**Kick-off: CNC glass cutting table with its own sheet loading and breakout**

Independent glaziers and window makers still carry float glass from rack to table by hand. We need a CNC glass cutting table that fetches a sheet, scores it and delivers it to a breakout table, with one operator who never lifts glass. We plan to build 120 a year, sold through dealers at a middle price.

**Glass**
- Sheets up to 3660 x 2440 mm, 3 to 19 mm thick, 424 kg at most.
- They stand on racks, long edge down, about 400 mm above the floor, leaning back 5°.
- Straight and curved scores over the whole sheet, within 0.5 mm of the program.
- Scores are snapped at the breakout table without lifting the glass.

**Pace**
- From the start command to a sheet lying flat: 90 s at most.
- Rapid moves of the cutting tool: at least 160 m/min.

**Site**
- The line, from the foot of the racked glass to its far end, fits a bay 10 m long and 5.5 m wide.
- During cutting, a 1.2 m aisle stays free between table and glass.
- Concrete floor with steps up to 5 mm. No rails, pits or floor bolts.
- Whole line: 4.5 t at most. Working height 750 to 950 mm.
- Glass dust and cutting oil are everywhere.

**Supplies**
- 380 V three-phase, 50 Hz, 32 A, and air at 6 bar, both from overhead reels. Connected load 11.8 kW at most.

**Safety**
- A stop, a power cut or one failed holding circuit must not drop a sheet.
- Gaps between moving parts that could trap a hand follow ISO 13854.

We have our own welding, sheet-metal, machining, painting and assembly shops. Outside suppliers cover castings, forgings, extrusions, gears, plastics, rubber, timber, heat treatment, electronics and standard automation parts.

The designer's answer:

**What the brief loads**

The heaviest sheet weighs 424 x 9.81 = 4.2 kN. It has to be held nearly upright, laid flat, slid and snapped. Scoring needs little force, but good guideways over 4 m.

**Design decisions**

**1. Crossing the aisle: the whole cutting table drives**

A fixed table would need cups that reach 1.2 m past its end. The cups would then have to sink about 0.8 m to lay the glass down. I let the table drive 900 mm to the rack instead. The upright cups reach only 530 mm past its end and sink about 125 mm.

- Two 200 mm polyurethane wheels stand near the front, each with a 60:1 worm gear motor. Different wheel speeds steer, so no floor rail is needed.
- Rolling resistance of 3% on 3.5 t is 1.0 kN. The wheels give 2 x 190 N m / 0.1 m = 3.8 kN.
- With a sheet held out, I estimate 9 kN m of tipping moment about the wheels against 25 kN m from the rest of the machine.
- The front castors ride on springs, 6 mm up and down. A spring carries 224 N/mm x 13 mm = 2.9 kN on a level floor, so the castors cannot take all the load off the drive wheels.
- For cutting, two rear air jacks press feet onto the floor with 4.4 kN each. At a friction of 0.3 they hold 2.6 kN of the bridge's 2.7 kN, and the wheel brakes must give the rest.

**2. Holding a sheet when one circuit fails**

Three arms carry four 180 mm cups each. Every arm has its own ejector, check valve and 5 l chamber. With the middle arm lost, 8 cups x 1500 N x 0.5 friction = 6.0 kN still hold the 4.2 kN sheet. With an outer arm lost, the weight acts 0.53 m beside the middle of the working cups. The twist then loads the worst cup with about 0.8 kN against its 0.75, and the others must take up the rest. Before release, each arm must therefore get a toe that carries the sheet by its lower edge. How the toes clear the rack's bearers and get below the felt has to be worked out, and their drives add cost. The ejectors are fed ahead of the dump valve, so vacuum stays on after a stop.

The arms are 80 x 100 x 5 tube on a 100 x 100 x 8 cross beam, all S355. Under the sheet's weight the beam twists enough for the outer arms' tips to trail by about 6 mm. The cups float 20 mm.

**3. Tilting with half the torque**

Flat, the sheet asks for 4.2 kN x 1.39 m = 5.8 kN m about the pivot. The loader itself adds about 2 kN m. A gear motor on the pivot would have to give all 7.8 kN m.

A 520 mm crank and 975 mm push rods have a ratio of 3.5 when flat and 1.28 near 45°, where the load has dropped. The crank's worst torque is then about 4.1 kN m, near 20°. The 1000:1 gear motor gives 8 kN m and has a brake.

The rods push with 7.8 / 0.47 = 17 kN. Each of the two S355 rods, 72 x 15, buckles at 44 kN.

**4. Putting cups and belts under the glass**

The top has three slots for the arms. Parallel links lower the cups 4 mm under the felt. Three air cylinders turn one common shaft with 3 x 4418 N x 0.148 m = 1.96 kN m, and the sheet needs 0.90. Pilot check valves hold the load, but sit in the valve island. They have to move onto the cylinders, or a burst tube drops the sheet.

Two 36 mm belts share the outer slots, 27 mm clear of the cups, and rise 12 mm to carry the sheet out. Friction of 0.2 asks for 830 N. The motor gives 160 N m / 0.155 m = 1030 N.

Blowers feed 4 mm holes in both tops. A film at 470 Pa (4.2 kN over 8.9 m²) floats the sheet for moving by hand. The cutting top's slots leave 6.5 m², which takes 640 Pa.

**5. Keeping a 4.3 m bridge square**

One motor with a cross shaft is the simple choice. At peak force, 41 N m winds a 30 mm shaft enough to let the far end lag 0.8 mm. A 50 mm shaft cuts that to 0.1 mm but adds 66 kg to a moving mass of about 190 kg. I fit a servo with an encoder at each end.

- **Bridge:** 2 x 4.8 N m x 3 / 0.03 m, less 5%, gives 910 N, or 4.8 m/s². The peak is 2.7 kN.
- **Carriage:** 2.4 N m x 3 / 0.03 m, less 5%, gives 228 N for about 18 kg.
- **End stops:** at 180 m/min the bridge brings 855 J to two 500 J shock absorbers, and the carriage 80 J to one of 100 J. If the servos still push at their peak, it is 990 J and 97 J plus the rotors' energy: larger absorbers are needed.

The bridge racks have their teeth down, out of falling glass dust. The beam is a two-cell 6063 extrusion, 130 x 150. The carriage bends it by about 0.3 mm, which the scoring stroke follows.

**6. True rails on a welded frame**

Milling a frame 3.6 x 4.2 m needs a very large machine for every unit. Instead, each side gets a ground flat, 80 x 11.5. Eight set screws jack it true to a straightedge, ten M8 screws hold it, and 3.5 mm of epoxy grout fills the gap. Rail and rack share that flat.

**7. Scoring 3 to 19 mm glass**

The wheel lifts 30 mm off the felt, which clears 19 mm glass by 11 mm. A 25 mm air piston gives 295 N at 6 bar. The return spring takes up to 61 N, which leaves 200 N after seal friction. A proportional valve sets the load.

A driven swivel would add a motor and cables to the head. A wheel trailing 1.5 mm behind its bearings steers itself round curves.

**8. Snapping without lifting**

The breakout table stands apart on levelling feet. Its six panels leave gaps for three beech-faced bars on 120 mm swing links. Swinging from 50° to 75° lifts a bar 24 mm. The cylinder's 4712 N x tan 50° = 5.6 kN at the start, against 4.2 kN of glass. A straight lift by the same cylinder would leave only 0.5 kN over.

The felt here lies 3 mm lower, so an arriving edge does not catch. For the handover the machine backs up to a 150 mm gap.

The console hangs at the end of this table that is away from the machine. Next to the cutting top, its operator would stand in the scanners' fields and stop the bridge. From 180 m/min the bridge takes 0.63 s to halt, and I allow 0.2 s for scanner and relay. At 1.6 m/s a walker comes 1.3 m nearer in that time, and 1.2 m more is for reaching in: 2.5 m in all. The console is 3.0 m from the bridge's reach. The top, backing up at 30 mm/s, needs 1.5 m and stays 2.1 m away. The long bar's pedal is only 2.3 m from the bridge's reach, so whoever snaps there still stops the bridge.

**Making it, at 120 a year**

- **Frames:** sawn S235 tube and laser-cut plate, welded in jigs and painted. No casting patterns are needed.
- **Covers, cabinet, console:** laser-cut and bent DC01, powder-coated.
- **Beam, belt beds, chain tray behind the beam:** extruded aluminium, sawn and drilled.
- **End plates and saddle:** laser-cut 6061. Only the bearing and gearbox seats are bored on the mill.
- **Pinions:** turned and hobbed 42CrMo4.
- **Carriage hood:** two vacuum-formed ABS halves, with 4° draft and a 40 mm edge radius. So few halves do not repay an injection mould.
- **Decks:** sawn MDF, glued down to seal the air bays, with felt on top.
- **Bought:** rails, racks, servos, gear motors, cylinders, cups, castors, blowers, valves and electrics.

**Cables and hoses**

One energy chain runs beside the table and a second behind the beam. A plugged spiral lead, clear of the floor, feeds the breakout table and console. Lines to the loader follow the tilt axis, where they only twist.

**Order of assembly**

1. Weld and paint the base. Fit wheels, castors and jacks.
2. Fit the air plant and cabinet while the top is open.
3. Mount the tilt drive, arms and push rods.
4. Thread the lift shaft through levers and links. Add cylinders and cup bars.
5. Fit the belt frame.
6. Lower the table frame over arms and belts, level it on 16 studs, then set and grout the rail beds. Fit decks and felt.
7. Fit the bridge with its end covers, then carriage, head, hood and chains.
8. Build the breakout table and console. Wire, pipe and prove the interlocks.

For service, the end covers and motor boxes unscrew to bare the servo belts, and the cabinet door comes off at the rear.

**Check against the brief**

- **Sheet size:** met. Tool travel is 3760 x 2630 mm, and the sheet lands inside it.
- **Score within 0.5 mm:** to be tested. Pinion backlash alone is 0.15 mm. A wheel set down askew starts up to 1.5 mm off, so lead-ins have to be worked out.
- **Loading in 90 s:** about 50 s by calculation, with 17 s for each tilt. To be tested.
- **Rapid moves:** met, 180 m/min on both axes.
- **Bay:** met by the machine itself, 8.7 x 4.9 m, including pedals and console. The scanners' fields don't fit the 0.6 m left across, as reaching in alone takes 1.2 m: side guards have to be added.
- **Aisle:** met, 1.44 m. But it lies within the 2.5 m that stopping takes, so the scanners will halt the bridge for anyone there. Whether that is allowed must be asked of the buyer.
- **Floor steps of 5 mm:** to be tested. The sprung castors follow 6 mm, but the drive wheels and rear castors are four rigid supports and rely on some twist in the frame, which must be worked out.
- **No floor fixings:** met, all stands on wheels, castors or feet.
- **Mass:** met, 3.9 t.
- **Working height:** met, 850 and 847 mm.
- **Dust and oil:** not shown. Rail wipers and cabinet filters are there, but the blowers' inlets still need filters.
- **Snapping:** not shown. The force for 19 mm glass has to be calculated.
- **Connected load:** not met. Rated motor outputs and the 24 V supply add up to 10.8 kW, or about 12.7 kW drawn at 85% efficiency. The bridge stands still while the arms or belts move, so the motors never all draw power at once. Whether only that counts is a question for the buyer; if not, smaller motors are needed.
- **Glass held after a fault:** not met with cups alone. Losing the middle arm leaves a calculated factor of 1.4 on dry glass, but losing an outer arm overloads the worst cup. To be tested with the toes, on dry and wet glass. For a power cut, the suck valves must stay open without current, which the parts list doesn't ask for yet.
- **Hand gaps:** met at the console, which keeps 3.0 m from the bridge and 2.1 m from the moving top. Not met over the cutting top, where the beam passes 85 mm above the felt, and the sheet sinks onto it and leaves no gap at all. Before release, safety scanners must stop the arms, cups, belts, bridge and drive while anyone is within reach. Their fields, also round the sheet that arrives beside the console, have to be worked out from the stopping times, and may cost room in the bay. The model still lacks the toes, the scanners and the side guards. The 27 mm between belts and cups is under a hand's 100 mm too. The other gaps have to be measured in the model.
- **No lifting by the operator:** to be tested. No step calls for a lift, but the belts let go 390 mm early, and the operator slides the sheet the rest of the way on air. How well the heaviest sheet floats is to be tested.
- **Middle price:** not costed.

Two other weak spots remain. A leaving sheet loads the rear belt cylinders with an estimated 7.6 of their 9.4 kN. The one-piece table frame is over 4 m wide, so it travels as a wide load.

design.py (build123d, millimetres) builds the pieces and their assembly, and ends with product, the parts list, where each made piece names the folder of its shop programs. Its other words: bodies: what moves as one, the first standing still; joins: how the copies of a body hold; joints: a tree, each at 0 in the pose drawn; stops: copies that meet at the end of a range; loops: pins that close a linkage; couples: gears, screws, belts and cables; rolls: how it runs on the floor; springs: their two ends; cables: drawn only; order: each copy with the way it comes from, and how far; show: about six seconds of the product at work; along: threaded on before the wire is fixed; carries: the load of its use; yearly: how many are made in a year; spec: the ratings, loads, sizes and flows of such a product; drives: what moves each axis; tools: tool points with their payload; tolerances: datums, sizes and fits that matter, by piece. Part 1 of 6:

FILE: design.py
"""Travelling CNC glass cutting table with a three-arm loader, its breakout table and console."""

import functools
import math
from collections import defaultdict, namedtuple
from contextlib import contextmanager

from build123d import *


# x runs along the slots and is 0 at the loading end; y runs along the bridge and is 0 at the middle arm.

# Stock sections: across, high, wall
BASE_TUBE = (100, 120, 8)
BASE_SQUARE = (100, 100, 8)
FLAT_TUBE = (100, 80, 8)
SIDE_TUBE = (80, 100, 8)
STRINGER_TUBE = (50, 100, 6)
RIB_TUBE = (40, 40, 5)
WIDE_RIB_TUBE = (120, 40, 5)
ARM_TUBE = (80, 100, 5)
TOP_TUBE = (50, 80, 3)
LEG_TUBE = (60, 60, 3)
STRUT_TUBE = (50, 80, 4)
CARRIER_TUBE = (25, 60, 3)

# Cutting top
SHEET_KG = 424  # 3660 x 2440 x 19 float glass
TOP_Z = 850
FELT_T = 3
BOARD_T = 25
PAN_T = 1.5  # floor of the air bays under the boards
FRAME_TOP = TOP_Z - FELT_T - BOARD_T
FRAME_BOTTOM = FRAME_TOP - SIDE_TUBE[1]
PAN_Z = FRAME_BOTTOM + 2 * SIDE_TUBE[2]
TABLE_L = 3640
TABLE_HALF = 2095  # over the rails' seats
RAIL_BED_T, GROUT_T = 11.5, 3.5  # the grout takes up the weldment's bow and its error in width
SIDE_FACE = TABLE_HALF - RAIL_BED_T - GROUT_T
STRIPS = {"Inner": (150, 880), "Outer": (1230, TABLE_HALF)}
EDGE_W, SIDE_EDGE_W = 45, 50
EDGE_H = 27
PANEL_GAP = 30
FASCIA_T = 4
BOARD_L = (TABLE_L - PANEL_GAP) / 2 - EDGE_W
BOARD_Y = {"Inner": STRIPS["Inner"], "Outer": (STRIPS["Outer"][0], TABLE_HALF - SIDE_EDGE_W)}
BAY_Y = {"Inner": (STRIPS["Inner"][0] + STRINGER_TUBE[0], STRIPS["Inner"][1] - STRINGER_TUBE[0]),
         "Outer": (STRIPS["Outer"][0] + STRINGER_TUBE[0], SIDE_FACE - SIDE_TUBE[0])}
STRINGER_X = (STRINGER_TUBE[0] - TABLE_L, -FASCIA_T)
RIB_AT = 285  # from a board's middle
BOARD_END_SCREW = 855
EDGING_SCREW_X = -24
AIR_HOLE = 4
AIR_PITCH = (280, 250)
HOSE_D, SPIGOT_WALL = 50, 3
SPIGOT_BORE = HOSE_D - 2 * SPIGOT_WALL
AIR_INLETS = {"Inner": (-1830,), "Outer": (-2350, -2250)}

# Base
SIDE_Y = 1850
SILL_Z = (140, 260)
SILL_X = (-2590, -800)
REAR_X, MIDDLE_X, FRONT_X = -2480, -1820, -900
FRONT_POST_X = -740
FRONT_POST_Z = 215
KEEL_L, KEEL_H, KEEL_T = 2560, 90, 20
BEARER_TOP = FRAME_BOTTOM - 40  # room for the levelling nuts
BEARER_Z = {"Inner": (BEARER_TOP - BASE_SQUARE[1], BEARER_TOP), "Outer": (BEARER_TOP - FLAT_TUBE[1], BEARER_TOP)}
BEARER_Y = {strip: (y0 - STRINGER_TUBE[0], y1 + STRINGER_TUBE[0]) for strip, (y0, y1) in BAY_Y.items()}
STUD_D, STUD_L, STUD_HOLE, STUD_PAD_T = 16, 160, 22, 15  # the top may lie 3 off in plan and is set 5 up or down
HEADER_Z = (BEARER_Z["Outer"][0] - BASE_SQUARE[1], BEARER_Z["Outer"][0])
HEADER_X = (-3000, -620)
INNER_POST_Y = 515
BASE_INSIDE = SIDE_Y - BASE_TUBE[0] / 2
BASE_OUTSIDE = SIDE_Y + BASE_TUBE[0] / 2
WHEEL_X = -700
WHEEL_D = 200
WHEEL_CHEEK_T = 12
AXLE_D = 30
AXLE_SPAN = (-196, 108)  # from the wheel's middle, gear motor end first
AXLE_KEYS = (-122, 0)
CASTOR_H = 128
CASTOR_TRAIL = 38
CASTOR_WHEEL = 100
CASTOR_BOLTS, REAR_CASTOR_BOLTS = (105, 80), (140, 105)
CASTORS = ((-1220, 1995), (REAR_X, 1500))
ROCKER_L, ROCKER_PIN_Z, ROCKER_FLOAT = 300, 168, 6  # the front castors ride up and down on sprung arms
SPRING_SEAT_Z = (232, 244)
JACK_AT = (-2500, 2010)
JACK_PLATE_Z = (50, 62)
TRAY_X = (-2360, -660)
TRAY_Y = 2095
TRAY_Z = 240
TRAY_T = 3
TRAY_ARMS_X = (-2280, -1600, -960)
AIR_SERVICE_X = -1010

# Worm gear motors: worm offset, half the case, case on the worm's side, width, bolt circle, bolt, hub, motor diameter and length
Worm = namedtuple("Worm", "offset half top width circle bolt hub motor_d motor_l")
TRAVEL_GEAR = Worm(75, 86, 119, 120, 115, 8, 50, 155, 320)
BELT_GEAR = Worm(63, 72, 102, 112, 95, 8, 40, 175, 280)
TILT_GEAR = Worm(150, 150, 270, 280, 240, 8, 95, 200, 500)
HUB_NOSE = 14  # a hollow shaft stands out of its case for the set screw
TILT_GEAR_Y = 245
TILT_SHAFT_D = 80
CRANK_HUB_Y = (-70, 100)  # 4100 N m at the crank press its key with 150 MPa
BED_RIB_H = 70
TILT_GEAR_BOLTS = (334, 220)

# ISO 15552 air cylinders: bore, stroke, cap width, length less stroke, bolt square, rod shoulder
Ram = namedtuple("Ram", "bore stroke width dead bolts shoulder")
LIFT_RAM = Ram(100, 125, 114, 138, 89, 51)
BREAKER_RAM = Ram(100, 50, 114, 138, 89, 51)
JACK_RAM = Ram(100, 25, 114, 138, 89, 26)
JACK_DROP = JACK_PLATE_Z[1] - JACK_RAM.shoulder - 20
RAM_CAP = 43
RAM_FLANK = (LIFT_RAM.width - 3) / 2
CLEVIS_REACH = 80
CLEVIS_W = 40  # ISO 8140
EYE_REACH, EYE_W, EYE_PLATE = 41, 25, 15  # ISO 15552 MP6
EYE_GRIP = 50

# Loader. Arm sizes are (u, n): along the arm from the pivot, and square to it toward the glass.
PIVOT = (-150, 290)
TILT = 45
TILT_RANGE = (0, 96)
ARM_PITCH = 1055
ARM_U = (190, 1580)
ARM_N = 285
CROSS_BEAM_AT = (170, 50)
CROSS_BEAM_L = 2260
ROOT_T = 12
PIVOT_Y = 880
PIVOT_CHEEK_T = 15
OUTRIGGER_X = (FRONT_X + BASE_TUBE[0] / 2, -420)
LIFT_SHAFT_AT = (105, 305)
LIFT_SHAFT_D, LIFT_SHAFT_WALL = 50, 8
LIFT_SHAFT_L = 2 * ARM_PITCH + 220
LIFT_SHAFT_PLAY = 0.25  # in its bushes, whose seats the welding jig holds in line to 0.2
LIFT_SHAFT_FLOAT = 1.5  # either way at the outer arms: the middle arm alone locates it
LINK_SPAN = 1420
LINK_L = 230
LINK_T = 10
LINK_ANGLE = 63
LINK_RANGE = (20.5, 65.5)
LEVER_L = 160
LEVER_ANGLE = -70
LIFT_EYE_AT = (603, 158)
SLEEVE_L = 104
BUSH_FLANGE = 1.5
LINK_Y = SLEEVE_L / 2 + BUSH_FLANGE + 0.3 + LINK_T / 2
LINK_GRIP = 2 * LINK_Y + LINK_T
HUB_D = 80
HUB_BORE = LIFT_SHAFT_D - LIFT_SHAFT_PLAY + 0.15  # the weld round a hub closes it by about 0.05
LEVER_HUB_L = ARM_TUBE[0] - 2 * (BUSH_FLANGE + LIFT_SHAFT_FLOAT)
BAR_U = (165, 2260)
BAR_W, BAR_H, BAR_T = 80, 60, 4
BAR_PIN_U = LIFT_SHAFT_AT[0] + LINK_L * math.cos(math.radians(LINK_ANGLE))
BAR_N = LIFT_SHAFT_AT[1] + LINK_L * math.sin(math.radians(LINK_ANGLE))
CUPS_U = (440, 1200, 1790, 2185)
FEELERS_U = (285, 1685)
DISTRIBUTOR_U = 345
DISTRIBUTOR_PORTS = ((0, -26), (-22, -26), (-22, -48.5), (22, -48.5))  # across the bar, and under its web
BAR_LOOP_AT = (20, 440)  # the lines to a bar bow out here, with slack to lower it
CUP_D, CUP_H = 180, 48
CUP_SEAT = 92  # over the bar
CUP_FLOAT = 20
GUIDE_H = 30
CRANK_AT = (-1150, 290)
CRANK_R = 520
ROD_L = 975
ROD_T = 15
ROD_PIN_U = 600
ROD_PIN_D, ROD_BUSH_D = 25, 28
ROD_SLEEVE_L = 120
ROD_Y = ROD_SLEEVE_L / 2 + BUSH_FLANGE + 0.3 + ROD_T / 2
ROD_GRIP = 2 * ROD_Y + ROD_T
REST_Z = PIVOT[1] + ARM_N - ARM_TUBE[1] / 2 - 30  # under the buffers of the flat arms
REST_CAP_T = 12
CAM_R = 70
CAM_ANGLES = (193, 160, 65, 31.5)  # flat, two slow-downs, upright; the flag's edge leads the crank (184.7 to 39.8) by 8.2
CAM_SLOT = 8  # each switch is set within 3 degrees either way

# Belts
BELT_Y = 920
BELT_W, BELT_T = 36, 3
BELT_TOP = TOP_Z - 2
BELT_LIFT = 12
DRIVE_PULLEY_D, DRIVE_PULLEY_X = 310, -3400
IDLER_D, IDLER_X = 120, -200
PULLEY_W = 38
CROWN = 0.5  # keeps the flat belts on their pulleys
LAGGING_T, LAGGING_GLUE = 2, 0.03  # rubber on the drive pulleys, which grips the belts' fabric back
DRIVE_RIM_D = DRIVE_PULLEY_D - 2 * LAGGING_T
DRIVE_PULLEY_Z = BELT_TOP - BELT_T - DRIVE_PULLEY_D / 2
IDLER_Z = BELT_TOP - BELT_T - IDLER_D / 2
BELT_BED_X = (-3235, -480)
BELT_BED = (40, 90)
BELT_BED_Z = BELT_TOP - BELT_T - 0.5 - BELT_BED[1] / 2
BELT_PLATE_T = 10
BED_BOLTS = ((-35, -17.5), (35, -17.5), (-35, 17.5), (35, 17.5))
BED_DOWELS, BED_DOWEL_D, BED_DOWEL_L = ((-20, -17.5), (20, 17.5)), 8, 20  # they carry the sheet's weight and the belt's pull
TENSIONER_X = BELT_BED_X[1] - 62
TAKE_UP_SLOT, TAKE_UP_NOSE, TAKE_UP_L = (-38, 20), 35, 70  # from the axle of the taut belt's idler
BELT_TIE_AT = (-3180, 665)
BELT_SHAFT_D, BELT_SHAFT_L = 25, 1990
LIFTER_L, LIFTER_W, LIFTER_H = 240, 112, 125
LIFTER_RODS = 87
LIFTER_PAD_T = 10
LIFTER_PORTS = ((BELT_Y - 30, 295), (BELT_Y, 320))  # y and z of the tubes that raise and lower the belts

# Profile rails: width, height, waist, screw, its hole, counterbore depth; block height, gap, width, length, bolt pattern
Rail = namedtuple("Rail", "w h waist screw hole sink high gap block_w block_l bolts")
RAIL_25 = Rail(23, 22, 16.6, 6, 7, 9, 40, 5.5, 48, 84, (35, 35))
RAIL_20 = Rail(20, 17.5, 14.6, 5, 6, 8.5, 30, 4.6, 44, 77.5, (36, 32))
RAIL_PITCH = 60
STOP_BLOCK = (70, 70, 30)
MODULE = 2
BACKLASH = 0.15
TOOTH_PITCH = math.pi * MODULE
X_RACK_TEETH, Y_RACK_TEETH = 504, 636
RACK_W, RACK_HOLE = 20, 7  # ISO 273 coarse for M6

# Shock absorbers: body, its length, stroke, axis over the seat, mount, foot, bolt pattern
Absorber = namedtuple("Absorber", "d length stroke axis mount foot bolts")
X_ABSORBER = Absorber(42, 137, 50, 28, (70, 56), (70, 56), (50, 36))
Y_ABSORBER = Absorber(25, 102, 25, 37.5, (60, 36), (60, 88), (20, 72))
ABSORBER_FOOT_T, PLUNGER_BUTTON, PLUNGER_GUIDE = 8, 8, 20
PLUNGER_ROD, PLUNGER_HEAD = 0.3, 0.6  # of the body's diameter

# Bridge
BRIDGE_RANGE = (-30, 2600)  # to the shock absorbers
RUN_OUT = X_ABSORBER.stroke + 15  # rail beyond the blocks at each end of that range
X_ABSORBERS, X_ABSORBER_Z = (-3175, -3000), 704  # their inner ends
STOP_DOG = (110, 80, 25)
X_RAIL_Z = 795
X_RACK_Z = 747
X_RACK_END = -78
X_BLOCKS = (-3200, -STOP_BLOCK[0] - RUN_OUT - BRIDGE_RANGE[1] - RAIL_25.block_l / 2)
X_RAIL = (X_BLOCKS[0] - RAIL_25.block_l / 2 + BRIDGE_RANGE[0] - RUN_OUT, -STOP_BLOCK[0])
RAIL_BED_X, RAIL_BED_Z = (X_RAIL[0] - STOP_BLOCK[0], -FASCIA_T - 1), (735, 815)
PLATE_T = 15
END_PLATE_Y = TABLE_HALF + RAIL_25.high
COVER_X = (-3275, -2965)
COVER_Z = (650, 1105)
COVER_T = 1.5
COVER_DEPTH = 180
COVER_INLET = (105, 102)  # the cables' way in: out from the end plate, back from the middle
BOX_X = (COVER_X[1] + COVER_T, -2650)
BOX_TOP = 935
BOX_DEPTH = 212
FAR_BOX_Z = (540, 750)  # the far servo hangs below the table's edge
BOX_STEP = (35, 22)
BOX_VENT, BOX_VENT_Z = (70, 40), 45
X_PINION_TEETH = 30
PINION_SHAFT_D = 20
X_PINION_FACE, X_PINION_KEYS = 20, (79,)
X_PINION_AT = (-3050, X_RACK_Z - MODULE * X_PINION_TEETH / 2)
SERVO_CENTRES, SERVO_HEADINGS = 252, {-1: 5, 1: -20}  # near and far
SMALL_PULLEY_D, LARGE_PULLEY_D = 37.06, 113.45  # HTD 5M, 24 and 72 teeth
SERVO_BELT_T, SERVO_BELT_W = 1.7, 25
ROLLER_D, ROLLER_AT, ROLLER_THROW = 40, (135, -34), 6  # on the back of a taut 755 belt; its eccentric gives or takes 2 mm of belt
PULLEY_OFF = 11  # from the end plate
TIMING_PULLEY_W = 30
SPACER_L = 45
HOUSING_BOLTS = 66
BEAM_X = (-3115, -2985)
BEAM_Z = (935, 1085)
BEAM_BOLTS = (96, 80)
BEAM_HOLE_ZONE = 0.75  # position of the end threads of each rail and the rack, which sets the length of its row
BEAM_DUCT = (-3050, 975)  # the far side's cables run in the beam's lower cell
SWITCH_LEADS_AT = (-3030, 2075, 996)  # the end switches' leads meet there, behind a carriage absorber
Y_RAILS_Z = (955, 1065)
Y_RACK_X = -3043
Y_PINION_TEETH = 30
Y_PINION_FACE = 20
Y_PINION_X = Y_RACK_X - MODULE * Y_PINION_TEETH / 2
Y_TRAY = (120, 40, 3)
Y_TRAY_Z = 1040
Y_TRAY_COUNT, Y_TRAY_L, Y_TRAY_GAP, Y_TRAY_BOLTS = 4, 1045, 1.5, 560  # it is laid in lengths, each on two screws of its own

# AC servo motors: flange, pilot, bolt circle, bolt, length, shaft length and diameter
Servo = namedtuple("Servo", "flange pilot circle bolt length shaft d")
X_SERVO = Servo(130, 110, 145, 8, 150, 55, 22)
Y_SERVO = Servo(80, 70, 90, 6, 137, 35, 19)
SERVO_FLANGE_T = 10
REDUCER_L, REDUCER_RATIO = 95, 3  # the carriage then weighs on its servo as 11 rotors

# Energy chains
CHAIN_W, CHAIN_H = 112, 34
CHAIN_TAIL = 240
X_BOW_R, X_BOW_AT = 150, -1760
Y_BOW_R, Y_BOW_AT = 125, 930
X_CHAIN_END, Y_CHAIN_END, CHAIN_ARM_X = -2140, -300, -3130
X_CHAIN_Z = TRAY_Z + TRAY_T + CHAIN_H / 2
Y_CHAIN_X = BEAM_X[0] - Y_TRAY[0] / 2
Y_CHAIN_Z = Y_TRAY_Z + Y_TRAY[2] + CHAIN_H / 2

# Carriage and scoring head
CARRIAGE_Y = -110
CARRIAGE_REACH = 1880
CARRIAGE_W = 200
Y_BLOCK_AT = 61
Y_RAIL_L = 2 * (CARRIAGE_REACH + Y_ABSORBER.stroke + 5) + CARRIAGE_W
SLIDE_X = BEAM_X[1] + RAIL_20.high
SLIDE_Z = (925, 1112)
SADDLE_X = (-3278, -2800)
SADDLE_T = 12
HOOD_GAP = 0.5  # trimming allowance at the hood's seams
HOOD_AT = (SADDLE_X[0] + HOOD_GAP, 1080)  # its lower rear corner, from which the next four are measured
HOOD_CROWN = (78, -336)  # centre of the long arc
HOOD_NOSE = (433, 105)
HOOD_SILL = (80, 30)  # height of the side's lower edge at the rear and over the beam's front
HOOD_NOTCH = 355
HOOD_NOSE_R = 120
HOOD_HALF = 115
HOOD_EDGE = 40
HOOD_DRAFT = 4
HOOD_T = 3
HOOD_STAYS = (-3250, -3000)
HOOD_SCREW_Z = 1215
HOOD_WINDOW, HOOD_WINDOW_PITCH = (-2955, 1275), 52
HOOD_DIMPLE = (52, 3)  # width and depth of the oval round the two sight holes
HOOD_GRIP_AT, HOOD_GRIP = (-3220, 1262), (56, 22)  # a finger recess as deep: its centres and width
TOOL_X = -2900
TOOL_Z = 880
STROKE = 30
TRAIL = 1.5
SCORING_WHEEL_D = 4.1
SHELF_Z = (1000, 1015)
BARREL_Z = 955
BARREL_L = 100
BARREL_GUIDE = 25
GASKET_GAP = 0.4  # the cap squeezes its 0.5 gasket by 20%
PISTON_D = 25
OIL_PORT_Z = 37.5  # over the wheel
SENSOR_AT = (15, 53)  # from the tool
PCB_SIZE = (70, 50)
PCB_BOLTS = (60, 40)
PCB_SOCKETS = ((0, -14), (-17, 13), (0, 13), (17, 13))  # chain cable, pressure valve, oil valve, edge sensor
PCB_AT = (-2832, -62)  # x, and from the carriage's middle

# Breakout table
BREAK_X = (-7040, -4190)
BREAK_HALF = 2000
TRIP = 900  # from here to the glass rack
DOCK_GAP = 150  # between the tops when the machine has backed up to hand a sheet over: room for an arm
DOCKING = BREAK_X[1] + DOCK_GAP + TABLE_L
DOCK_POST_Y, DOCK_SENSOR_Y, DOCK_Z = 1920, 1810, 778
BUMPER_L = 3500
BUMPER_BOLTS, BUMPER_SLOT = (680, 0, 6, 1, (0, -27)), (11.5, 5.5)  # a row of slots in its rail, which take up 3 mm either way
BREAK_BOARD_T = 22  # its felt lies 3 under the cutting top's, so that the sheet's edge runs on freely
BREAK_TOP = FRAME_TOP + BREAK_BOARD_T + FELT_T
PROP_Y, CENTRE_RIB_Y = 450, 450
BREAK_MID = sum(BREAK_X) / 2
BREAK_SEAM = 850
BREAK_BOTTOM = FRAME_TOP - TOP_TUBE[1]
BREAK_PAN_Z = BREAK_BOTTOM + 2 * TOP_TUBE[2]
BREAK_PANEL_L = (BREAK_X[1] - BREAK_X[0] - PANEL_GAP) / 2
BREAK_BAY_L = BREAK_PANEL_L - 2 * TOP_TUBE[0]
BREAK_PANELS = {"Corner": (BREAK_SEAM + PANEL_GAP / 2, BREAK_HALF), "Centre": (PANEL_GAP / 2 - BREAK_SEAM, BREAK_SEAM - PANEL_GAP / 2)}
RING_Z = (138, 198)
CORNER_L = 350
CORNER_H = 68
CORNER_T = 20
FOOT_IN = 105
BREAK_CASTOR_Y = 1560
BREAK_BLOWER_AT = (-4480, -725)
BREAKER_WOOD = (22, 40)
CARRIER_Z = BREAK_TOP - FELT_T - BREAKER_WOOD[1] - CARRIER_TUBE[1] / 2
LONG_BAR_L = 3830
SHORT_BAR_L, SHORT_BAR_FROM = 1240, 100
BAR_SHIFT = 23  # the bars lie off centre by half their swing
SWING_L = 120
SWING_RANGE = (50, 75)
SWING_Z = 680
BREAKER_REACH = 361  # between the cylinder's pins
BREAKER_RAM_Z = 660

# Console: side outline as (y, z)
CONSOLE_X = (-7210, -6310)  # 3 m from the bridge's reach, out of the scanners' fields
CONSOLE_T = 2
CONSOLE_FLOOR_T = 3
CONSOLE_BACK = -2125
CONSOLE_Z = (955, 1435)
CONSOLE_BROW = (-2210, CONSOLE_Z[1])
CONSOLE_KNEE = (-2265, 1020)
CONSOLE_NOSE = (-2530, 983)
SCREEN = (520, 310)
SCREEN_AT = (-170, -5)  # from the fascia's middle
BUTTONS_AT = (275, 35)
BUTTON_PITCH = (76, 87)
KEYBOARD = (650, 185, 14)
STRUT_FOOT_Y = -1690
STRUT_LEAN = 35
CONSOLE_SEAT_T = 10
CONSOLE_SEAT_AT = (-6825, -2280)
CONSOLE_STOP_Z = 1150
HORN_X = -6360
GLAND_AT = (-7170, -2175)

# Cabinet and air plant
CABINET_X = (-2810, REAR_X - BASE_SQUARE[0] / 2)
CABINET_Z = (150, 610)
CABINET_W = 1200
CABINET_T = 2
PANEL_T = 4
DUCT_BOLTS, DUCT_SLOT = 800, (9, 4.5)
PANEL_OFF = CABINET_T + 4 + PANEL_T  # shell, spacers and mounting plate
ENTRY_X = -2760
ENTRY = (44, 340)
GLAND_D, GLAND_FLATS = 32, 41
PANEL_NUTS = {12: (17, 4), 20: (24, 3), GLAND_D: (GLAND_FLATS, 7)}  # thread: flats, thickness
LEAD_IN = (-2680, 225)  # x and z of the glands for the mains lead and the console cable
EARTH_AT = (-490, -95)  # on the mounting plate
BASE_EARTH_AT = (-676, 180)  # y and z on the rear cross sill
MAIN_SWITCH_X = -2850
PLUG_X, AIR_PLUG_Y = -3500, 2055  # both inlets look up at the far rear corner, for the works' overhead reels
LINK_SOCKET_Y = -760
COIL_X, COIL_R, COIL_TURNS = (-2900, -3850), 60, 10  # the spiral lead to the breakout table
SHELL_EARTH_AT, DOOR_EARTH_Z = (-2740, -530), 230
DUMP_VALVE_AT = (-1925, -720)
STOP_BRACKET_IN, STOP_STATION_AT = 115, (1850, 684)  # from the table's ends; y and z
PLANT_X = (REAR_X + MIDDLE_X) / 2
SHELF_T = 8
BLOWER_Y, VACUUM_Y, VALVES_Y = -330, 380, -570
TRUNK_X, TRUNK_Y, TRUNK_W = (-2560, -850), 735, 150  # cable trays
DRIVE_ROW = (-455, -375, -295, -170, -50, 70, 190, 320)  # y of three amplifiers, four inverters and the 24 V supply
BRANCH_ROW = (396, 450, 504)  # y of the breakers for the servos, the inverters, and the blowers and 24 V supply
RAIL_ROW = (-380, -180, -20, 50, 110, 175, 240, 305, 402)  # y of the units on the top-hat rail
BLOWER_AXIS = 235
BLOWER_OUTLET = (250, 385)
BLOWER_BOLTS = (220, 160)
MANIFOLD_TUBE = (100, 100, 3)
MANIFOLD_L = 300
MANIFOLD_PORTS = (80, 165, 250)
MANIFOLD_BOLTS = (130, 130)

# Standard parts
GROUND = 0.04  # a shaft is ground so much under its bearings' bore
EDGE_BREAK = 0.25  # ISO 13715, on tube ends that a hand meets and on blanks too large or too thin to tumble
PITCHES = {3: 0.5, 4: 0.7, 5: 0.8, 6: 1, 8: 1.25, 10: 1.5, 12: 1.75, 14: 2, 16: 2, 20: 2.5}
CAP_HEADS = {3: 5.5, 4: 7, 5: 8.5, 6: 10, 8: 13, 10: 16, 12: 18, 14: 21, 16: 24}
HEX_KEYS = {3: 2.5, 4: 3, 5: 4, 6: 5, 8: 6, 10: 8, 12: 10, 14: 12, 16: 14}
SCREW_STANDARDS = {"Cap": "ISO4762", "Button": "ISO7380", "Sunk": "ISO10642", "Set": "ISO4026"}
RIVET_NUTS = {4: (6, 8.7, 4.5), 5: (7, 9.8, 5.5), 6: (9, 11.2, 6.5)}  # hole, length once set, thread
G_QUARTER = (13.16, 1.337)  # ISO 228 pipe threads: diameter, pitch
G_EIGHTH = (9.73, 0.907)
Key = namedtuple("Key", "w h sunk length")  # DIN 6885 A
KEY_6, KEY_8, KEY_22 = Key(6, 6, 3.5, 20), Key(8, 7, 4, 50), Key(22, 14, 9, 160)
Unit = namedtuple("Unit", "bore side bolts bolt flange hub hub_d ring high")  # flange bearings
UCF205 = Unit(25, 95, 70, 10, 14, 27, 68, 33.7, 35.8)
UCF206 = Unit(30, 108, 83, 10, 14, 31, 80, 39.7, 40.2)
UCF208 = Unit(40, 130, 102, 14, 16, 36, 100, 51.8, 51.2)

S235, S355, DC01 = "mild steel S235", "structural steel S355", "steel DC01"
C45, FREE_CUTTING, ALU, ALU_PROFILE = "steel C45", "free-cutting steel 11SMnPb30", "aluminium 6061-T6", "aluminium 6063-T6"
BLACK, WHITE, BLUE, GREY = "#262626 paint", "#f4f4f4 paint", "#2360a5 paint", "#353535 paint"
ZINC, BLACKENED, ANODISED, FELT = "zinc steel", "blackened steel", "anodised aluminium", "#444444 felt"


# ---------------------------------------------------------------- features that many pieces share

PIECES = {}  # name: entry of the parts list
HOLES = defaultdict(list)  # name: the holes that its screws, pins and fittings ask for, set out once in the layout below
Drilling = namedtuple("Drilling", "at along d depth kind pitch sink")  # kind: clear, drill, ream or tap
LOW = (Align.CENTER, Align.CENTER, Align.MIN)
HIGH = (Align.CENTER, Align.CENTER, Align.MAX)
SIDES = (-1, 1)


def mid(pair):
    return (pair[0] + pair[1]) / 2


def span(pair):
    return pair[1] - pair[0]


def polar(radius, angle, centre=(0, 0)):
    return centre[0] + radius * math.cos(math.radians(angle)), centre[1] + radius * math.sin(math.radians(angle))


def heading(start, end):
    return math.degrees(math.atan2(end[1] - start[1], end[0] - start[0]))


def grid(dx, dy, nx=2, ny=2, centre=(0, 0)):
    return [(centre[0] + (i - (nx - 1) / 2) * dx, centre[1] + (j - (ny - 1) / 2) * dy) for i in range(nx) for j in range(ny)]


def bolt_circle(d, count=4, first=45):
    return [polar(d / 2, first + 360 * k / count) for k in range(count)]


def holes_of(name, blank):
    """A piece's holes, each once. Holes square to a flat plate go right through it."""
    box, found = blank.bounding_box(), {}
    for hole in HOLES[name]:
        if abs(hole.along.Z) > 0.99 and box.size.Z <= 20.01 and "folder" in PIECES[name] and not hole.sink:
            hole = hole._replace(at=Vector(hole.at.X, hole.at.Y, box.max.Z), along=Vector(0, 0, -1), depth=box.size.Z + 2 * hole.pitch)
        found.setdefault(tuple(round(v, 1) + 0 for v in (*hole.at, *hole.along, hole.d)), hole)
    return list(found.values())


@functools.cache
def hole_form(d, depth, pitch, sink):
    """A plain or countersunk hole, or a thread with its core hole and drill point, along +Z."""
    mouth = [(sink / 2, 0), (d / 2, (sink - d) / 2)] if sink else [(d / 2, 0)]
    core = round(d - pitch, 1) / 2
    floor = [(core, depth), (core, depth + 2 * pitch), (0, depth + 2 * pitch + 0.6 * core)] if pitch else [(0, depth)]
    outline = Wire.make_polygon([(r, 0, z) for r, z in [(0, 0), *mouth, (d / 2, depth), *floor]])
    return Solid.revolve(Face(outline), 360, Axis.Z)


def cut_edges(blank):
    """Both faces of a plate, or both ends of a tube."""
    return blank.faces().filter_by(Axis.Z).edges()


def sharp_edges(blank):
    """The cut edges of a bent sheet or a mitred tube: those at which two faces don't blend."""
    normals = defaultdict(list)
    for face in blank.faces():
        for edge in face.edges():
            normals[edge].append(face.normal_at(edge @ 0.5))
    return [edge for edge, sides in normals.items() if sides[0].dot(sides[-1]) < 0.95]


def listed(entry, broken=None):
    """Enters make_<piece> in the parts list. Its last features are the edge break, on the edges that `broken` picks, and its holes."""
    def enter(build):
        name = build.__name__[5:].replace("_", " ").capitalize()
        PIECES[name] = entry if "bought" in entry else {"folder": build.__name__[5:], **entry}

        @functools.cache
        def make():
            blank = build()
            tools = [Plane(h.at, z_dir=h.along).location * hole_form(h.d, h.depth, h.pitch, h.sink) for h in holes_of(name, blank)]
            with BuildPart() as piece:
                add(blank)
                if broken:
                    chamfer(broken(piece.part), EDGE_BREAK)
                if tools:
                    add(tools, mode=Mode.SUBTRACT)
            return piece.part

        make.piece, make.blank, make.broken = name, build, broken
        return make
    return enter


def made(material, finish, broken=None):
    return listed({"material": material, "finish": finish}, broken)


def bought(name, material, finish, grams, male=None):
    """male: diameter, pitch and the two ends along z of an outside thread."""
    threads = [{"male": True, "d": male[0], "pitch": male[1], "from": [0, 0, male[2]], "to": [0, 0, male[3]]}] if male else []
    return listed({"bought": name, "material": material, "finish": finish, "grams": grams, "threads": threads})


def box_tube(section, length):
    """Hollow section along Z, about its middle."""
    w, h, wall = section
    with BuildPart() as tube:
        with BuildSketch():
            RectangleRounded(w, h, 2 * wall)
            RectangleRounded(w - 2 * wall, h - 2 * wall, wall, mode=Mode.SUBTRACT)
        extrude(amount=length / 2, both=True)
    return tube.part


def slab(length, width, t, corner=0):
    """Rectangular plate or bar about its middle."""
    with BuildPart() as flat:
        Box(length, width, t)
        if corner:
            fillet(flat.edges().filter_by(Axis.Z), corner)
    return flat.part


def plate(corners, t, bores=(), windows=()):
    """Flat piece about its mid-plane. corners: x, y and a radius if any; bores: x, y, d; windows: x, y, w, h, r."""
    with BuildPart() as flat:
        with BuildSketch() as outline:
            Polygon([c[:2] for c in corners], align=None)
            for x, y, radius in (c for c in corners if len(c) == 3):
                fillet(outline.vertices().sort_by_distance((x, y, 0))[0], radius)
        extrude(amount=t / 2, both=True)
        for x, y, d in bores:
            with Locations((x, y)):
                Cylinder(d / 2, t, mode=Mode.SUBTRACT)
        for x, y, w, h, radius in windows:
            with BuildSketch(), Locations((x, y)):
                RectangleRounded(w, h, radius)
            extrude(amount=t, both=True, mode=Mode.SUBTRACT)
    return flat.part


def oblong(xs, ys, *radius):
    return [(xs[0], ys[0], *radius), (xs[1], ys[0], *radius), (xs[1], ys[1], *radius), (xs[0], ys[1], *radius)]


def hull(length, r0, r1):
    """Two circles, at the origin and along X, and their tangents."""
    lean = math.degrees(math.acos((r0 - r1) / length))
    with BuildSketch(mode=Mode.PRIVATE) as outline:
        with BuildLine():
            ThreePointArc(polar(r0, lean), (-r0, 0), polar(r0, -lean))
            Line(polar(r0, -lean), polar(r1, -lean, (length, 0)))
            ThreePointArc(polar(r1, -lean, (length, 0)), (length + r1, 0), polar(r1, lean, (length, 0)))
            Line(polar(r1, lean, (length, 0)), polar(r0, lean))
        make_face()
    return outline.sketch


def link(length, radii, t, bores=(0, 0)):
    with BuildPart() as bar:
        extrude(hull(length, *radii), amount=t / 2, both=True)
        for x, d in zip((0, length), bores):
            if d:
                with Locations((x, 0)):
                    Cylinder(d / 2, t, mode=Mode.SUBTRACT)
    return bar.part


def belt_loop(centres, radii, t, width):
    with BuildPart() as belt:
        extrude(hull(centres, radii[0] + t, radii[1] + t), amount=width / 2, both=True)
        extrude(hull(centres, *radii), amount=width, both=True, mode=Mode.SUBTRACT)
    return belt.part


def wrapped(wheels):
    """The area inside a line that runs anticlockwise round wheels (x, y, radius); one of negative radius presses in from outside."""
    leaves = [heading(a, b) - math.degrees(math.acos((a[2] - b[2]) / math.dist(a[:2], b[:2]))) for a, b in zip(wheels, wheels[1:] + wheels[:1])]
    with BuildSketch(mode=Mode.PRIVATE) as outline:
        with BuildLine():
            for k, wheel in enumerate(wheels):
                before, meets = wheels[k - 1], leaves[k - 1]
                wrap = (leaves[k] - meets) % math.copysign(360, wheel[2])
                Line(polar(before[2], meets, before), polar(wheel[2], meets, wheel))
                ThreePointArc([polar(wheel[2], meets + share * wrap, wheel) for share in (0, 0.5, 1)])
        make_face()
    return outline.sketch


def folded(profile, t, length, radius=None):
    """Bent sheet along Z, about its middle. profile: the sharp corners of one face; the metal lies to its left."""
    radius = radius or 1.25 * t
    points = [Vector(*p) for p in profile]
    ways = [(b - a).normalized() for a, b in zip(points, points[1:])]
    normals = [Vector(-w.Y, w.X) for w in ways]
    mitres = [normals[0], *((a + b) / (1 + a.dot(b)) for a, b in zip(normals, normals[1:])), normals[-1]]
    others = [p + m * t for p, m in zip(points, mitres)]
    with BuildPart() as sheet:
        with BuildSketch() as section:
            with BuildLine():
                Polyline(points + others[::-1], close=True)
            make_face()
            for k, (a, b) in enumerate(zip(ways, ways[1:]), 1):
                outer, inner = (points[k], others[k]) if a.cross(b).Z > 0 else (others[k], points[k])
                fillet(section.vertices().sort_by_distance(outer)[0], radius + t)
                fillet(section.vertices().sort_by_distance(inner)[0], radius)
        extrude(amount=length / 2, both=True)
    return sheet.part


def revolved(outline):
    """Solid of revolution about Z from (radius, z) corners."""
    with BuildPart() as round_piece:
        with BuildSketch(Plane.XZ):
            with BuildLine():
                Polyline(outline, close=True)
            make_face()
        revolve(axis=Axis.Z)
    return round_piece.part


def turned(outside, inside=(), edge=0.5, start=0):
    """Round piece along +Z from steps of (diameter, length), with a lead-in chamfer at each end and mouth."""
    def side(steps, lead):
        z, points = start, []
        for d, length in steps:
            points += [(d / 2, z), (d / 2, z + length)]
            z += length
        if not edge:
            return points
        (r0, z0), (r1, z1) = points[0], points[-1]
        return [(r0 + lead, z0), (r0, z0 + edge), *points[1:-1], (r1, z1 - edge), (r1 + lead, z1)]
    skin = side(outside, -edge)
    return revolved(skin + (side(inside, edge)[::-1] if inside else [(0, skin[-1][1]), (0, start)]))


def ring(outer, bore, length, edge=0.5, start=0):
    return turned([(outer, length)], [(bore, length)], edge, start)


def coil(spring):
    return ring(spring["outer"], spring["outer"] - 2 * spring["wire"], spring["fitted_length"], 0)


def parallel_key(key):
    with BuildPart() as bar:
        with BuildSketch():
            SlotOverall(key.length, key.w)
        extrude(amount=key.h)
        chamfer(bar.faces().sort_by(Axis.Z)[0].edges() + bar.faces().sort_by(Axis.Z)[-1].edges(), 0.3)
    return bar.part


def seat_floor(d, key, z):
    return Plane((d / 2 - key.sunk, 0, z), x_dir=(0, 0, 1), z_dir=(1, 0, 0))


def key_seated(shaft, d, key, places, mode=Mode.SUBTRACT):
    """Key seats on a shaft's +X side, or the keys themselves."""
    with BuildPart() as keyed:
        add(shaft)
        with BuildSketch(*[seat_floor(d, key, z) for z in places]):
            SlotOverall(key.length, key.w)
        extrude(amount=key.h, mode=mode)
    return keyed.part


def keyway_top(d, key):
    return d / 2 + key.h - key.sunk + 0.3


def keywayed(hub, d, key):
    with BuildPart() as keyed:
        add(hub)
        Box(keyway_top(d, key), key.w, 1000, align=(Align.MIN, Align.CENTER, Align.CENTER), mode=Mode.SUBTRACT)
    return keyed.part


def toothed(blank, teeth, face):
    """Cuts 20 degree involute teeth from z = 0 to face; one tooth points along +X."""
    pitch_r = MODULE * teeth / 2
    base_r, root_r, tip_r = pitch_r * math.cos(math.radians(20)), pitch_r - 1.25 * MODULE, pitch_r + MODULE + 0.2

    def roll(r):
        angle = math.acos(min(base_r / r, 1))
        return math.degrees(math.tan(angle) - angle)

    half_gap = 90 / teeth + math.degrees(BACKLASH / 2 / pitch_r) - roll(pitch_r)
    radii = [max(base_r, root_r + 0.3), pitch_r, tip_r]
    with BuildSketch(mode=Mode.PRIVATE) as gap:
        with BuildLine():
            left, right = ([polar(r, s * (half_gap + roll(r))) for r in radii] for s in SIDES)
            ThreePointArc(left)
            ThreePointArc(right)
            Polyline(left[0], polar(root_r, -half_gap), polar(root_r, half_gap), right[0])
            Polyline(left[-1], (tip_r + 1, 0), right[-1])
        make_face()
    with BuildPart() as gear:
        add(blank)
        with BuildSketch(), PolarLocations(0, teeth, start_angle=180 / teeth):
            add(gap.sketch)
        extrude(amount=face, mode=Mode.SUBTRACT)
    return gear.part


def headed_pin(d, grip, groove, slot):
    """Pin with its head under z = 0, a press seat under the head and a DIN 471 circlip groove after the grip."""
    head, seat, shank, clip, tip = d / 2 + 4, d / 2 + 0.025, d / 2 - 0.03, grip + 0.2, grip + slot + 3.2
    return revolved([(0, -4), (head - 0.5, -4), (head, -3.5), (head, 0), (seat, 0), (seat, 9), (shank, 10), (shank, clip), (groove / 2, clip),
                     (groove / 2, clip + slot), (shank, clip + slot), (shank, tip - 0.5), (shank - 0.5, tip), (0, tip)])


def circlip(groove, t, lug, width, gap):
    """DIN 471 ring, which thins toward its lugs."""
    inner, across = groove / 2, gap / 2 + 2
    with BuildPart() as clip:
        with BuildSketch() as flat:
            with Locations((0, 0.2 * width)):
                Circle(inner + 0.8 * width)
            with Locations((-across, -0.6 * inner), (across, -0.6 * inner)):
                Rectangle(4, inner + lug, align=(Align.CENTER, Align.MAX))
            Circle(inner + lug, mode=Mode.INTERSECT)
            Circle(inner, mode=Mode.SUBTRACT)
            Rectangle(gap, inner + 2 * lug, align=(Align.CENTER, Align.MAX), mode=Mode.SUBTRACT)
            fillet(flat.vertices(), 0.15 * width)
            with Locations([(s * across, -math.sqrt((inner + lug - 2) ** 2 - across ** 2)) for s in SIDES]):
                Circle(1, mode=Mode.SUBTRACT)
        extrude(amount=t)
    return clip.part


def flanged_bush(bore, outer, length, flange, t, lead_in=0):
    """The flange's underside seats on z = 0."""
    return turned([(outer, length - t), (flange, t)], [(bore, length)], lead_in, t - length)


@functools.cache
def make_screw(kind, d, length):
    """Socket screw. The head bears on z = 0; a sunk head or a set screw has its top there."""
    r = d / 2
    head = {"Cap": [(r, 0), (CAP_HEADS[d] / 2, 0), (CAP_HEADS[d] / 2, d), (0, d)],
            "Button": [(r, 0), (0.95 * d, 0), (0.86 * d, 0.22 * d), (0.4 * d, 0.55 * d), (0, 0.55 * d)],
            "Sunk": [(r, -0.62 * d), (1.12 * d, 0), (0, 0)],
            "Set": [(r, 0), (0, 0)]}[kind]
    blank = revolved([(0, -length), (r, -length), *head])
    with BuildPart() as screw:
        add(blank)
        with BuildSketch(Plane.XY.offset(head[-1][1])):
            RegularPolygon({"Cap": HEX_KEYS[d], "Set": r}.get(kind, round(1.25 * d) / 2) / 2, 6, major_radius=False)
        extrude(amount=-0.45 * d, mode=Mode.SUBTRACT)
    return screw.part


def panel_nut(d):
    flats, high = PANEL_NUTS[d]
    with BuildPart() as nut:
        with BuildSketch():
            RegularPolygon(flats / 2, 6, major_radius=False)
        extrude(amount=-high)
    return nut.part


def stiff_nut(d, flats, hexagon, high):
    with BuildPart() as nut:
        with BuildSketch():
            RegularPolygon(flats / 2, 6, major_radius=False)
        extrude(amount=hexagon)
        Cylinder(0.45 * flats, high, align=LOW)
        Cylinder(d / 2, high, align=LOW, mode=Mode.SUBTRACT)
    return nut.part


def rivet_nut(d):
    """Its head lies flush with z = 0."""
    bore, long, thread = RIVET_NUTS[d]
    r, neck = bore / 2, d / 2 + 0.4  # drawn without the collar that folds behind the wall
    return revolved([(0, -long), (r - 0.4, -long), (r, 0.4 - long), (r, -0.5), (r + 0.5, 0), (neck, 0), (neck, thread - long), (0, thread - long)])


def bearing_housing(unit):
    with BuildPart() as housing:
        with BuildSketch():
            RectangleRounded(unit.side, unit.side, (unit.side - unit.bolts) / 2)
        extrude(amount=unit.flange)
        with Locations((0, 0, unit.flange)):
            Cone(unit.hub_d / 2, 0.46 * unit.hub_d, unit.hub - unit.flange, align=LOW)
        Cylinder(unit.ring / 2 + 0.05, unit.high, align=LOW, mode=Mode.SUBTRACT)
    return housing.part


def bearing_insert(unit):
    return ring(unit.ring, unit.bore, unit.high - 2, start=2)


def worm_case(gear):
    """Output along Z about the case's middle; the motor points along +X, above the wheel."""
    with BuildPart() as case:
        with BuildSketch(), Locations((0, (gear.top - gear.half) / 2)):
            RectangleRounded(2 * gear.half, gear.half + gear.top, gear.half / 8)
        extrude(amount=gear.width / 2 - 3, both=True)
        with BuildSketch(Plane.XY.offset(gear.width / 2 - 3), Plane.XY.offset(3 - gear.width / 2)):  # cast pockets round the bosses
            with Locations((0, (gear.top - gear.half) / 2)):
                RectangleRounded(2 * gear.half - 16, gear.half + gear.top - 16, gear.half / 10)
        extrude(amount=7, both=True, mode=Mode.SUBTRACT)
        Cylinder(gear.circle / 2 + 11, gear.width)
        shaft = Plane((gear.half, gear.offset, 0), x_dir=(0, 1, 0), z_dir=(1, 0, 0))
        with Locations(shaft):
            Cone(0.3 * gear.motor_d, 0.45 * gear.motor_d, 25, align=LOW)
        with Locations(shaft.offset(25)):
            Cylinder(gear.motor_d / 2 + 12, 22, align=LOW)
        with BuildSketch(shaft.offset(47)):  # finned stator
            Circle(gear.motor_d / 2 - 10)
            with PolarLocations(gear.motor_d / 2 - 8, 20):
                Rectangle(12, 5)
        extrude(amount=0.65 * gear.motor_l - 47)
        with Locations(shaft.offset(0.65 * gear.motor_l)):  # cowl over brake and fan
            Cylinder(gear.motor_d / 2, 0.35 * gear.motor_l, align=LOW)
        fillet(case.edges().sort_by(Axis.X)[-1], 12)
        with Locations((gear.half + 100, gear.offset + gear.motor_d / 2 + 12)):  # terminal box
            Box(90, 64, 90)
        Cylinder(gear.hub / 2 + 0.05, gear.width, mode=Mode.SUBTRACT)
    return case.part


def hollow_output(gear, bore):
    return keywayed(ring(gear.hub, bore, gear.width + HUB_NOSE, start=-gear.width / 2), bore, KEY_8)


def ram_body(ram, through_rod=False):
    """The front face is z = 0 and the rod points along +Z; the ports face +Y."""
    length = ram.dead + ram.stroke
    with BuildPart() as body:
        with Locations((0, 0, -RAM_CAP / 2), (0, 0, RAM_CAP / 2 - length)):
            Box(ram.width, ram.width, RAM_CAP)
        fillet(body.edges().filter_by(Axis.Z), 9)
        with BuildSketch(Plane.XY.offset(-RAM_CAP)):
            RectangleRounded(ram.width - 3, ram.width - 3, 11)
            with PolarLocations(ram.width / 2 - 1.5, 4):  # sensor slots
                Rectangle(6, 5.2, mode=Mode.SUBTRACT)
        extrude(amount=2 * RAM_CAP - length)
        Cylinder(22.5, ram.shoulder - 12, align=LOW)
        with Locations((0, 0, -length / 2)):
            Cylinder(ram.bore / 2, length - 2 * RAM_CAP, mode=Mode.SUBTRACT)
        Cylinder(12.55, 2 * (length if through_rod else RAM_CAP + 1), mode=Mode.SUBTRACT)
        with Locations([Location((0, ram.width / 2, z), (90, 0, 0)) for z in (-RAM_CAP / 2, RAM_CAP / 2 - length)]):
            Cylinder(9, 12)  # push-in flow controls
            Cylinder(4, 24, mode=Mode.SUBTRACT)
    return body.part


def ram_rod(ram, tail=0):
    """Piston and rod, fully in, with an M20 x 1.5 end."""
    back = RAM_CAP - ram.dead - ram.stroke
    piston = ram.dead - 2 * RAM_CAP
    steps = [(25, tail)] * bool(tail) + [(ram.bore - 0.1, piston), (25, ram.shoulder - back - piston), (20, 18 if tail else 38)]
    return turned(steps, start=back - tail)


def rail_bar(rail, length, play=0):
    w, waist, h = rail.w / 2 + play, rail.waist / 2 + play, rail.h
    with BuildPart() as bar:
        with BuildSketch(Plane.YZ):
            half = [(w, -play), (w, 0.45 * h), (waist, 0.58 * h), (waist, 0.68 * h), (w, 0.8 * h), (w, h + play)]
            Polygon(half + [(-y, z) for y, z in half[::-1]], align=None)
        extrude(amount=length / 2, both=True)
    return bar.part


def rail_block(rail):
    track = rail_bar(rail, rail.block_l, 0.05)
    with BuildPart() as block:
        with Locations((0, 0, rail.gap)):
            Box(rail.block_l - 26, rail.block_w, rail.high - rail.gap, align=LOW)
            Box(rail.block_l, rail.block_w - 2, rail.high - rail.gap - 2, align=LOW)  # end caps and wipers
        add(track, mode=Mode.SUBTRACT)
    return block.part


def servo_case(servo):
    """The flange's face is z = 0 and the shaft points along +Z; the plugs face +Y."""
    with BuildPart() as case:
        with BuildSketch():
            RectangleRounded(servo.flange, servo.flange, 6)
        extrude(amount=-SERVO_FLANGE_T)
        with BuildSketch() as stator:
            Rectangle(servo.flange, servo.flange)
            chamfer(stator.vertices(), 0.33 * servo.flange)
        extrude(amount=28 - servo.length)
        Cylinder(0.38 * servo.flange, servo.length, align=HIGH)  # encoder
        Cylinder(servo.pilot / 2 - 0.02, 3, align=LOW)
        with Locations([(0, servo.flange / 2, z) for z in (-45, -90)]):  # power and encoder plugs
            Box(28, 36, 28)
        Cylinder(12.55, 2 * (servo.length - 30), mode=Mode.SUBTRACT)
    return case.part


def servo_rotor(servo):
    shaft = turned([(25, servo.length - 27), (servo.d, servo.shaft - 3)], start=30 - servo.length)
    return key_seated(shaft, servo.d, KEY_6, [22], Mode.ADD)


def timing_pulley(d, bore):
    pulley = turned([(d + 7, 2), (d, TIMING_PULLEY_W - 4), (d + 7, 2)], [(bore, TIMING_PULLEY_W)])  # drawn without teeth
    return keywayed(pulley, bore, KEY_6)


def absorber_body(size):
    """Its mount stands on z = 0 from x = 0, and the plunger points along +X."""
    with BuildPart() as body:
        Box(*size.mount, size.axis + size.mount[1] / 2, align=(Align.MIN, Align.CENTER, Align.MIN))
        chamfer(body.edges().filter_by(Axis.X).group_by(Axis.Z)[-1], 6)
        Box(*size.foot, ABSORBER_FOOT_T, align=(Align.MIN, Align.CENTER, Align.MIN))
        with Locations(Location((size.length, 0, size.axis), (0, 90, 0))):
            Cylinder(size.d / 2, size.length, align=HIGH)
            Cylinder(PLUNGER_ROD * size.d / 2, PLUNGER_GUIDE, align=HIGH, mode=Mode.SUBTRACT)
            with Locations((0, 0, -PLUNGER_GUIDE)):  # oil and return spring lie behind the piston
                Cylinder(PLUNGER_HEAD * size.d / 2, PLUNGER_BUTTON, align=HIGH, mode=Mode.SUBTRACT)
    return body.part


def absorber_plunger(size):
    """Piston, rod and button; z = 0 at the body's mouth."""
    head = (PLUNGER_HEAD * size.d, PLUNGER_BUTTON)
    return turned([head, (PLUNGER_ROD * size.d, size.stroke + PLUNGER_GUIDE), head], start=-PLUNGER_GUIDE - PLUNGER_BUTTON)


def chain_bow(radius):
    """The links of an energy chain that roll round its bend: about Z, bulging toward +X, with a tail on the lower run."""
    with BuildPart() as bow:
        with BuildSketch():
            Circle(radius + CHAIN_H / 2)
            Circle(radius - CHAIN_H / 2, mode=Mode.SUBTRACT)
            split(bisect_by=Plane.YZ)
            with Locations((-CHAIN_TAIL / 2, -radius)):
                Rectangle(CHAIN_TAIL, CHAIN_H)
        extrude(amount=CHAIN_W / 2, both=True)
        chamfer(bow.faces().filter_by(Axis.Z).edges(), 3)
        with BuildSketch():  # room for the cables
            Circle(radius + CHAIN_H / 2 - 4)
            Circle(radius - CHAIN_H / 2 + 4, mode=Mode.SUBTRACT)
            split(bisect_by=Plane.YZ)
            with Locations((-CHAIN_TAIL / 2, -radius)):
                Rectangle(CHAIN_TAIL, CHAIN_H - 8)
            with PolarLocations(radius, 8, start_angle=-78.75, angular_range=180):  # gaps between the cross bars
                Rectangle(CHAIN_H + 10, 24)
            with Locations(grid(60, 0, 4, 1, (-CHAIN_TAIL / 2, -radius))):
                Rectangle(28, CHAIN_H + 10)
        extrude(amount=CHAIN_W / 2 - 8, both=True, mode=Mode.SUBTRACT)
        with PolarLocations(radius, 8, start_angle=-78.75, angular_range=180):  # the links' pivots
            Cylinder(6, CHAIN_W, mode=Mode.SUBTRACT)
    return bow.part


def device(w, h, depth, ears=True, vents=False):
    """A cased unit that stands on z = 0, with a screw ear at each end of Y or a slot for EN 60715 35 mm rail."""
    with BuildPart() as unit:
        Box(w, h, depth, align=LOW)
        chamfer(unit.edges().filter_by(Axis.X).group_by(Axis.Z)[-1], min(6, depth / 8))
        if ears:
            Box(w, h + 32, 3, align=LOW)
        else:
            with BuildSketch(Plane.YZ):  # two barbs on springy arms
                half = [(17.6, 0), (17, 1.4), (17, 2), (17.5, 2), (17.5, 3)]
                Polygon(half + [(-y, z) for y, z in half[::-1]], align=None)
                with GridLocations(40, 0, 2, 1):
                    Rectangle(1.5, 30)
                with Locations((-17, 9), (17, 9)):
                    Rectangle(1, 12)
            extrude(amount=w, both=True, mode=Mode.SUBTRACT)
        if vents:
            with Locations([(0, s * h / 2, depth * k / 7) for s in SIDES for k in range(1, 6)]):
                Box(w - 16, 6, 6, mode=Mode.SUBTRACT)
    return unit.part

def elbow(thread, tube_d):
    """Push-in elbow: the thread points down from z = 0, the tube leaves along +X."""
    with BuildPart() as fitting:
        Cylinder(thread / 2, 7, align=HIGH)
        with BuildSketch():
            RegularPolygon(thread / 2 + 2, 6, major_radius=False)
        extrude(amount=5)
        Cylinder(tube_d / 2 + 2, 14, align=LOW)
        with Locations(Location((6, 0, 14), (0, 90, 0))):
            Cylinder(tube_d / 2 + 3, 28)
        with Locations(Location((9, 0, 14), (0, 90, 0))):
            Cylinder(tube_d / 2, 26, mode=Mode.SUBTRACT)
        Cylinder(tube_d / 2 - 1, 28, mode=Mode.SUBTRACT)
    return fitting.part


# ---------------------------------------------------------------- base

@made(S235, BLACK, cut_edges)
def make_sill():
    return box_tube(BASE_TUBE, span(SILL_X))


@made(S235, BLACK)
def make_cross_sill():
    return box_tube(BASE_TUBE, 2 * BASE_INSIDE)


@made(S235, BLACK, cut_edges)
def make_keel():
    """On edge under a cross sill, which it makes three times as stiff."""
    half = KEEL_L / 2
    return plate([(-half, 0), (-half, -30), (200 - half, -KEEL_H), (half - 200, -KEEL_H), (half, -30), (half, 0)], KEEL_T)


@made(S235, BLACK)
def make_side_post():
    return box_tube(BASE_TUBE, HEADER_Z[0] - SILL_Z[1])


@made(S235, BLACK, cut_edges)
def make_front_post():
    return box_tube(BASE_TUBE, HEADER_Z[0] - FRONT_POST_Z)


@made(S235, BLACK, cut_edges)
def make_near_header():
    return box_tube(BASE_SQUARE, span(HEADER_X))


@made(S235, BLACK, cut_edges)
def make_far_header():
    return box_tube(BASE_SQUARE, span(HEADER_X))


@made(S235, BLACK)
def make_inner_post():
    return box_tube(BASE_SQUARE, BEARER_Z["Inner"][0] - SILL_Z[1])


@made(S235, BLACK, cut_edges)
def make_inner_bearer():
    return box_tube(BASE_SQUARE, span(BEARER_Y["Inner"]))


@made(S235, BLACK, cut_edges)
def make_outer_bearer():
    return box_tube(FLAT_TUBE, span(BEARER_Y["Outer"]))


@made(S235, BLACK, cut_edges)
def make_outrigger():
    return box_tube(BASE_TUBE, span(OUTRIGGER_X))


@made(S235, BLACK, cut_edges)
def make_pivot_cheek():
    """About the tilt axis; its back dips under the arms' cross beam."""
    return plate([(-520, -138), (-120, -138, 60), (72, -72, 25), (72, 72, 25), (-72, 72, 25), (-100, -42, 15), (-520, -42)], PIVOT_CHEEK_T, [(0, 0, 56)])


WHEEL_CHEEK = [(-145, 55), (-72, -72, 20), (72, -72, 20), (72, 65, 20), (8, 230), (-88, 230), (-88, 148), (-145, 148)]  # about the axle


@made(S235, BLACK, cut_edges)
def make_gear_cheek():
    return plate(WHEEL_CHEEK, WHEEL_CHEEK_T, [(0, 0, 56)])


@made(S235, BLACK, cut_edges)
def make_bearing_cheek():
    """The four small holes let a straight driver reach the gear motor's screws."""
    return plate(WHEEL_CHEEK, WHEEL_CHEEK_T, [(0, 0, 46)] + [(*p, 12) for p in bolt_circle(TRAVEL_GEAR.circle, first=22.5)])


@made(S235, BLACK)
def make_castor_pad():
    return plate(oblong((-90, 90), (-72, 72), 10), SILL_Z[0] - CASTOR_H)


@made(S235, BLACK, cut_edges)
def make_rocker():
    """About the front castor's swivel; the spring stands right over it."""
    return plate(oblong((-ROCKER_L - 36, 72), (-60, 60), 10), SILL_Z[0] - CASTOR_H)


@made(S235, BLACK)
def make_rocker_ear():
    half = ROCKER_PIN_Z - SILL_Z[0]
    return plate([(-half, -half), (3 * half, -half), (half, half, 20), (-half, half, 20)], 8, [(0, 0, 35.3)])


@made(S235, BLACK, cut_edges)
def make_rocker_stub():
    return box_tube(RIB_TUBE, 170)


@made(S235, BLACK)
def make_rocker_lug():
    high = TRAY_Z - RIB_TUBE[1] - ROCKER_PIN_Z
    return plate([(-22, -22, 20), (22, -22, 20), (22, high), (-22, high)], LINK_T)


@made(S235, BLACK)
def make_spring_seat():
    return plate(oblong((-62, 62), (-37, CASTORS[0][1] - BASE_OUTSIDE), 6), span(SPRING_SEAT_Z), [(0, 0, 24)])


@made(S235, BLACK)
def make_spring_post():
    """Guides the spring; its shoulder and the washer on its neck end the rocker's travel."""
    return turned([(40, SPRING_SEAT_Z[0] - SILL_Z[0] - ROCKER_FLOAT), (12, span(SPRING_SEAT_Z) + 2 * ROCKER_FLOAT)])


# 224 N/mm: 2.9 kN on a level floor and 4.3 kN at the stop, so that the drive wheels stay loaded
ROCKER_SPRING = {"wire": 11, "outer": 66, "active_coils": 4, "free_length": 105, "fitted_length": SPRING_SEAT_Z[0] - SILL_Z[0]}


@made("spring steel", BLACKENED)
def make_rocker_spring():
    return coil(ROCKER_SPRING)


@made(S235, BLACK)
def make_jack_web():
    return slab(170, SILL_Z[1] - 12 - JACK_PLATE_Z[1], 12)


@made(S235, BLACK)
def make_jack_plate():
    return plate(oblong((-90, 90), (-85, JACK_AT[1] - BASE_OUTSIDE + 10), 6), span(JACK_PLATE_Z), [(0, 0, 45.4)])


@made(S235, BLACK)
def make_jack_gusset():
    return plate([(0, 0), (90, 0), (90, 10), (10, 90), (0, 90)], 8)


@made(S235, BLACK, cut_edges)
def make_tray_arm():
    return box_tube(RIB_TUBE, 240)


@made(DC01, WHITE, sharp_edges)
def make_chain_tray():
    half = CHAIN_W / 2 + 1 + TRAY_T
    return folded([(-half, 50), (-half, 0), (half, 0), (half, 50)], TRAY_T, span(TRAY_X))


@made("galvanised steel DX51D", "galvanised steel", sharp_edges)
def make_cable_tray():
    return folded([(-TRUNK_W / 2, 30), (-TRUNK_W / 2, 0), (TRUNK_W / 2, 0), (TRUNK_W / 2, 30)], COVER_T, span(TRUNK_X))


@made(S235, BLACK, cut_edges)
def make_gear_bed():
    return slab(FRONT_X - MIDDLE_X - 4, 340, 20, 10)


@made(S235, BLACK, cut_edges)
def make_bed_rib():
    half = (FRONT_X - MIDDLE_X) / 2 - 12
    return plate([(-half, 0), (-half, -30), (110 - half, -BED_RIB_H), (half - 110, -BED_RIB_H), (half, -30), (half, 0)], 20)


@made(S235, BLACK, cut_edges)
def make_plant_shelf():
    return slab(MIDDLE_X - REAR_X - 4, 1700, SHELF_T, 10)


@made(S235, BLACK)
def make_lifter_pad():
    return slab(LIFTER_L + 54, 90, LIFTER_PAD_T, 6)


@made(S235, BLACK)
def make_rest_post():
    return box_tube(LEG_TUBE, REST_Z - REST_CAP_T - SILL_Z[1])


@made(S235, BLACK)
def make_rest_cap():
    return slab(70, 70, REST_CAP_T, 6)
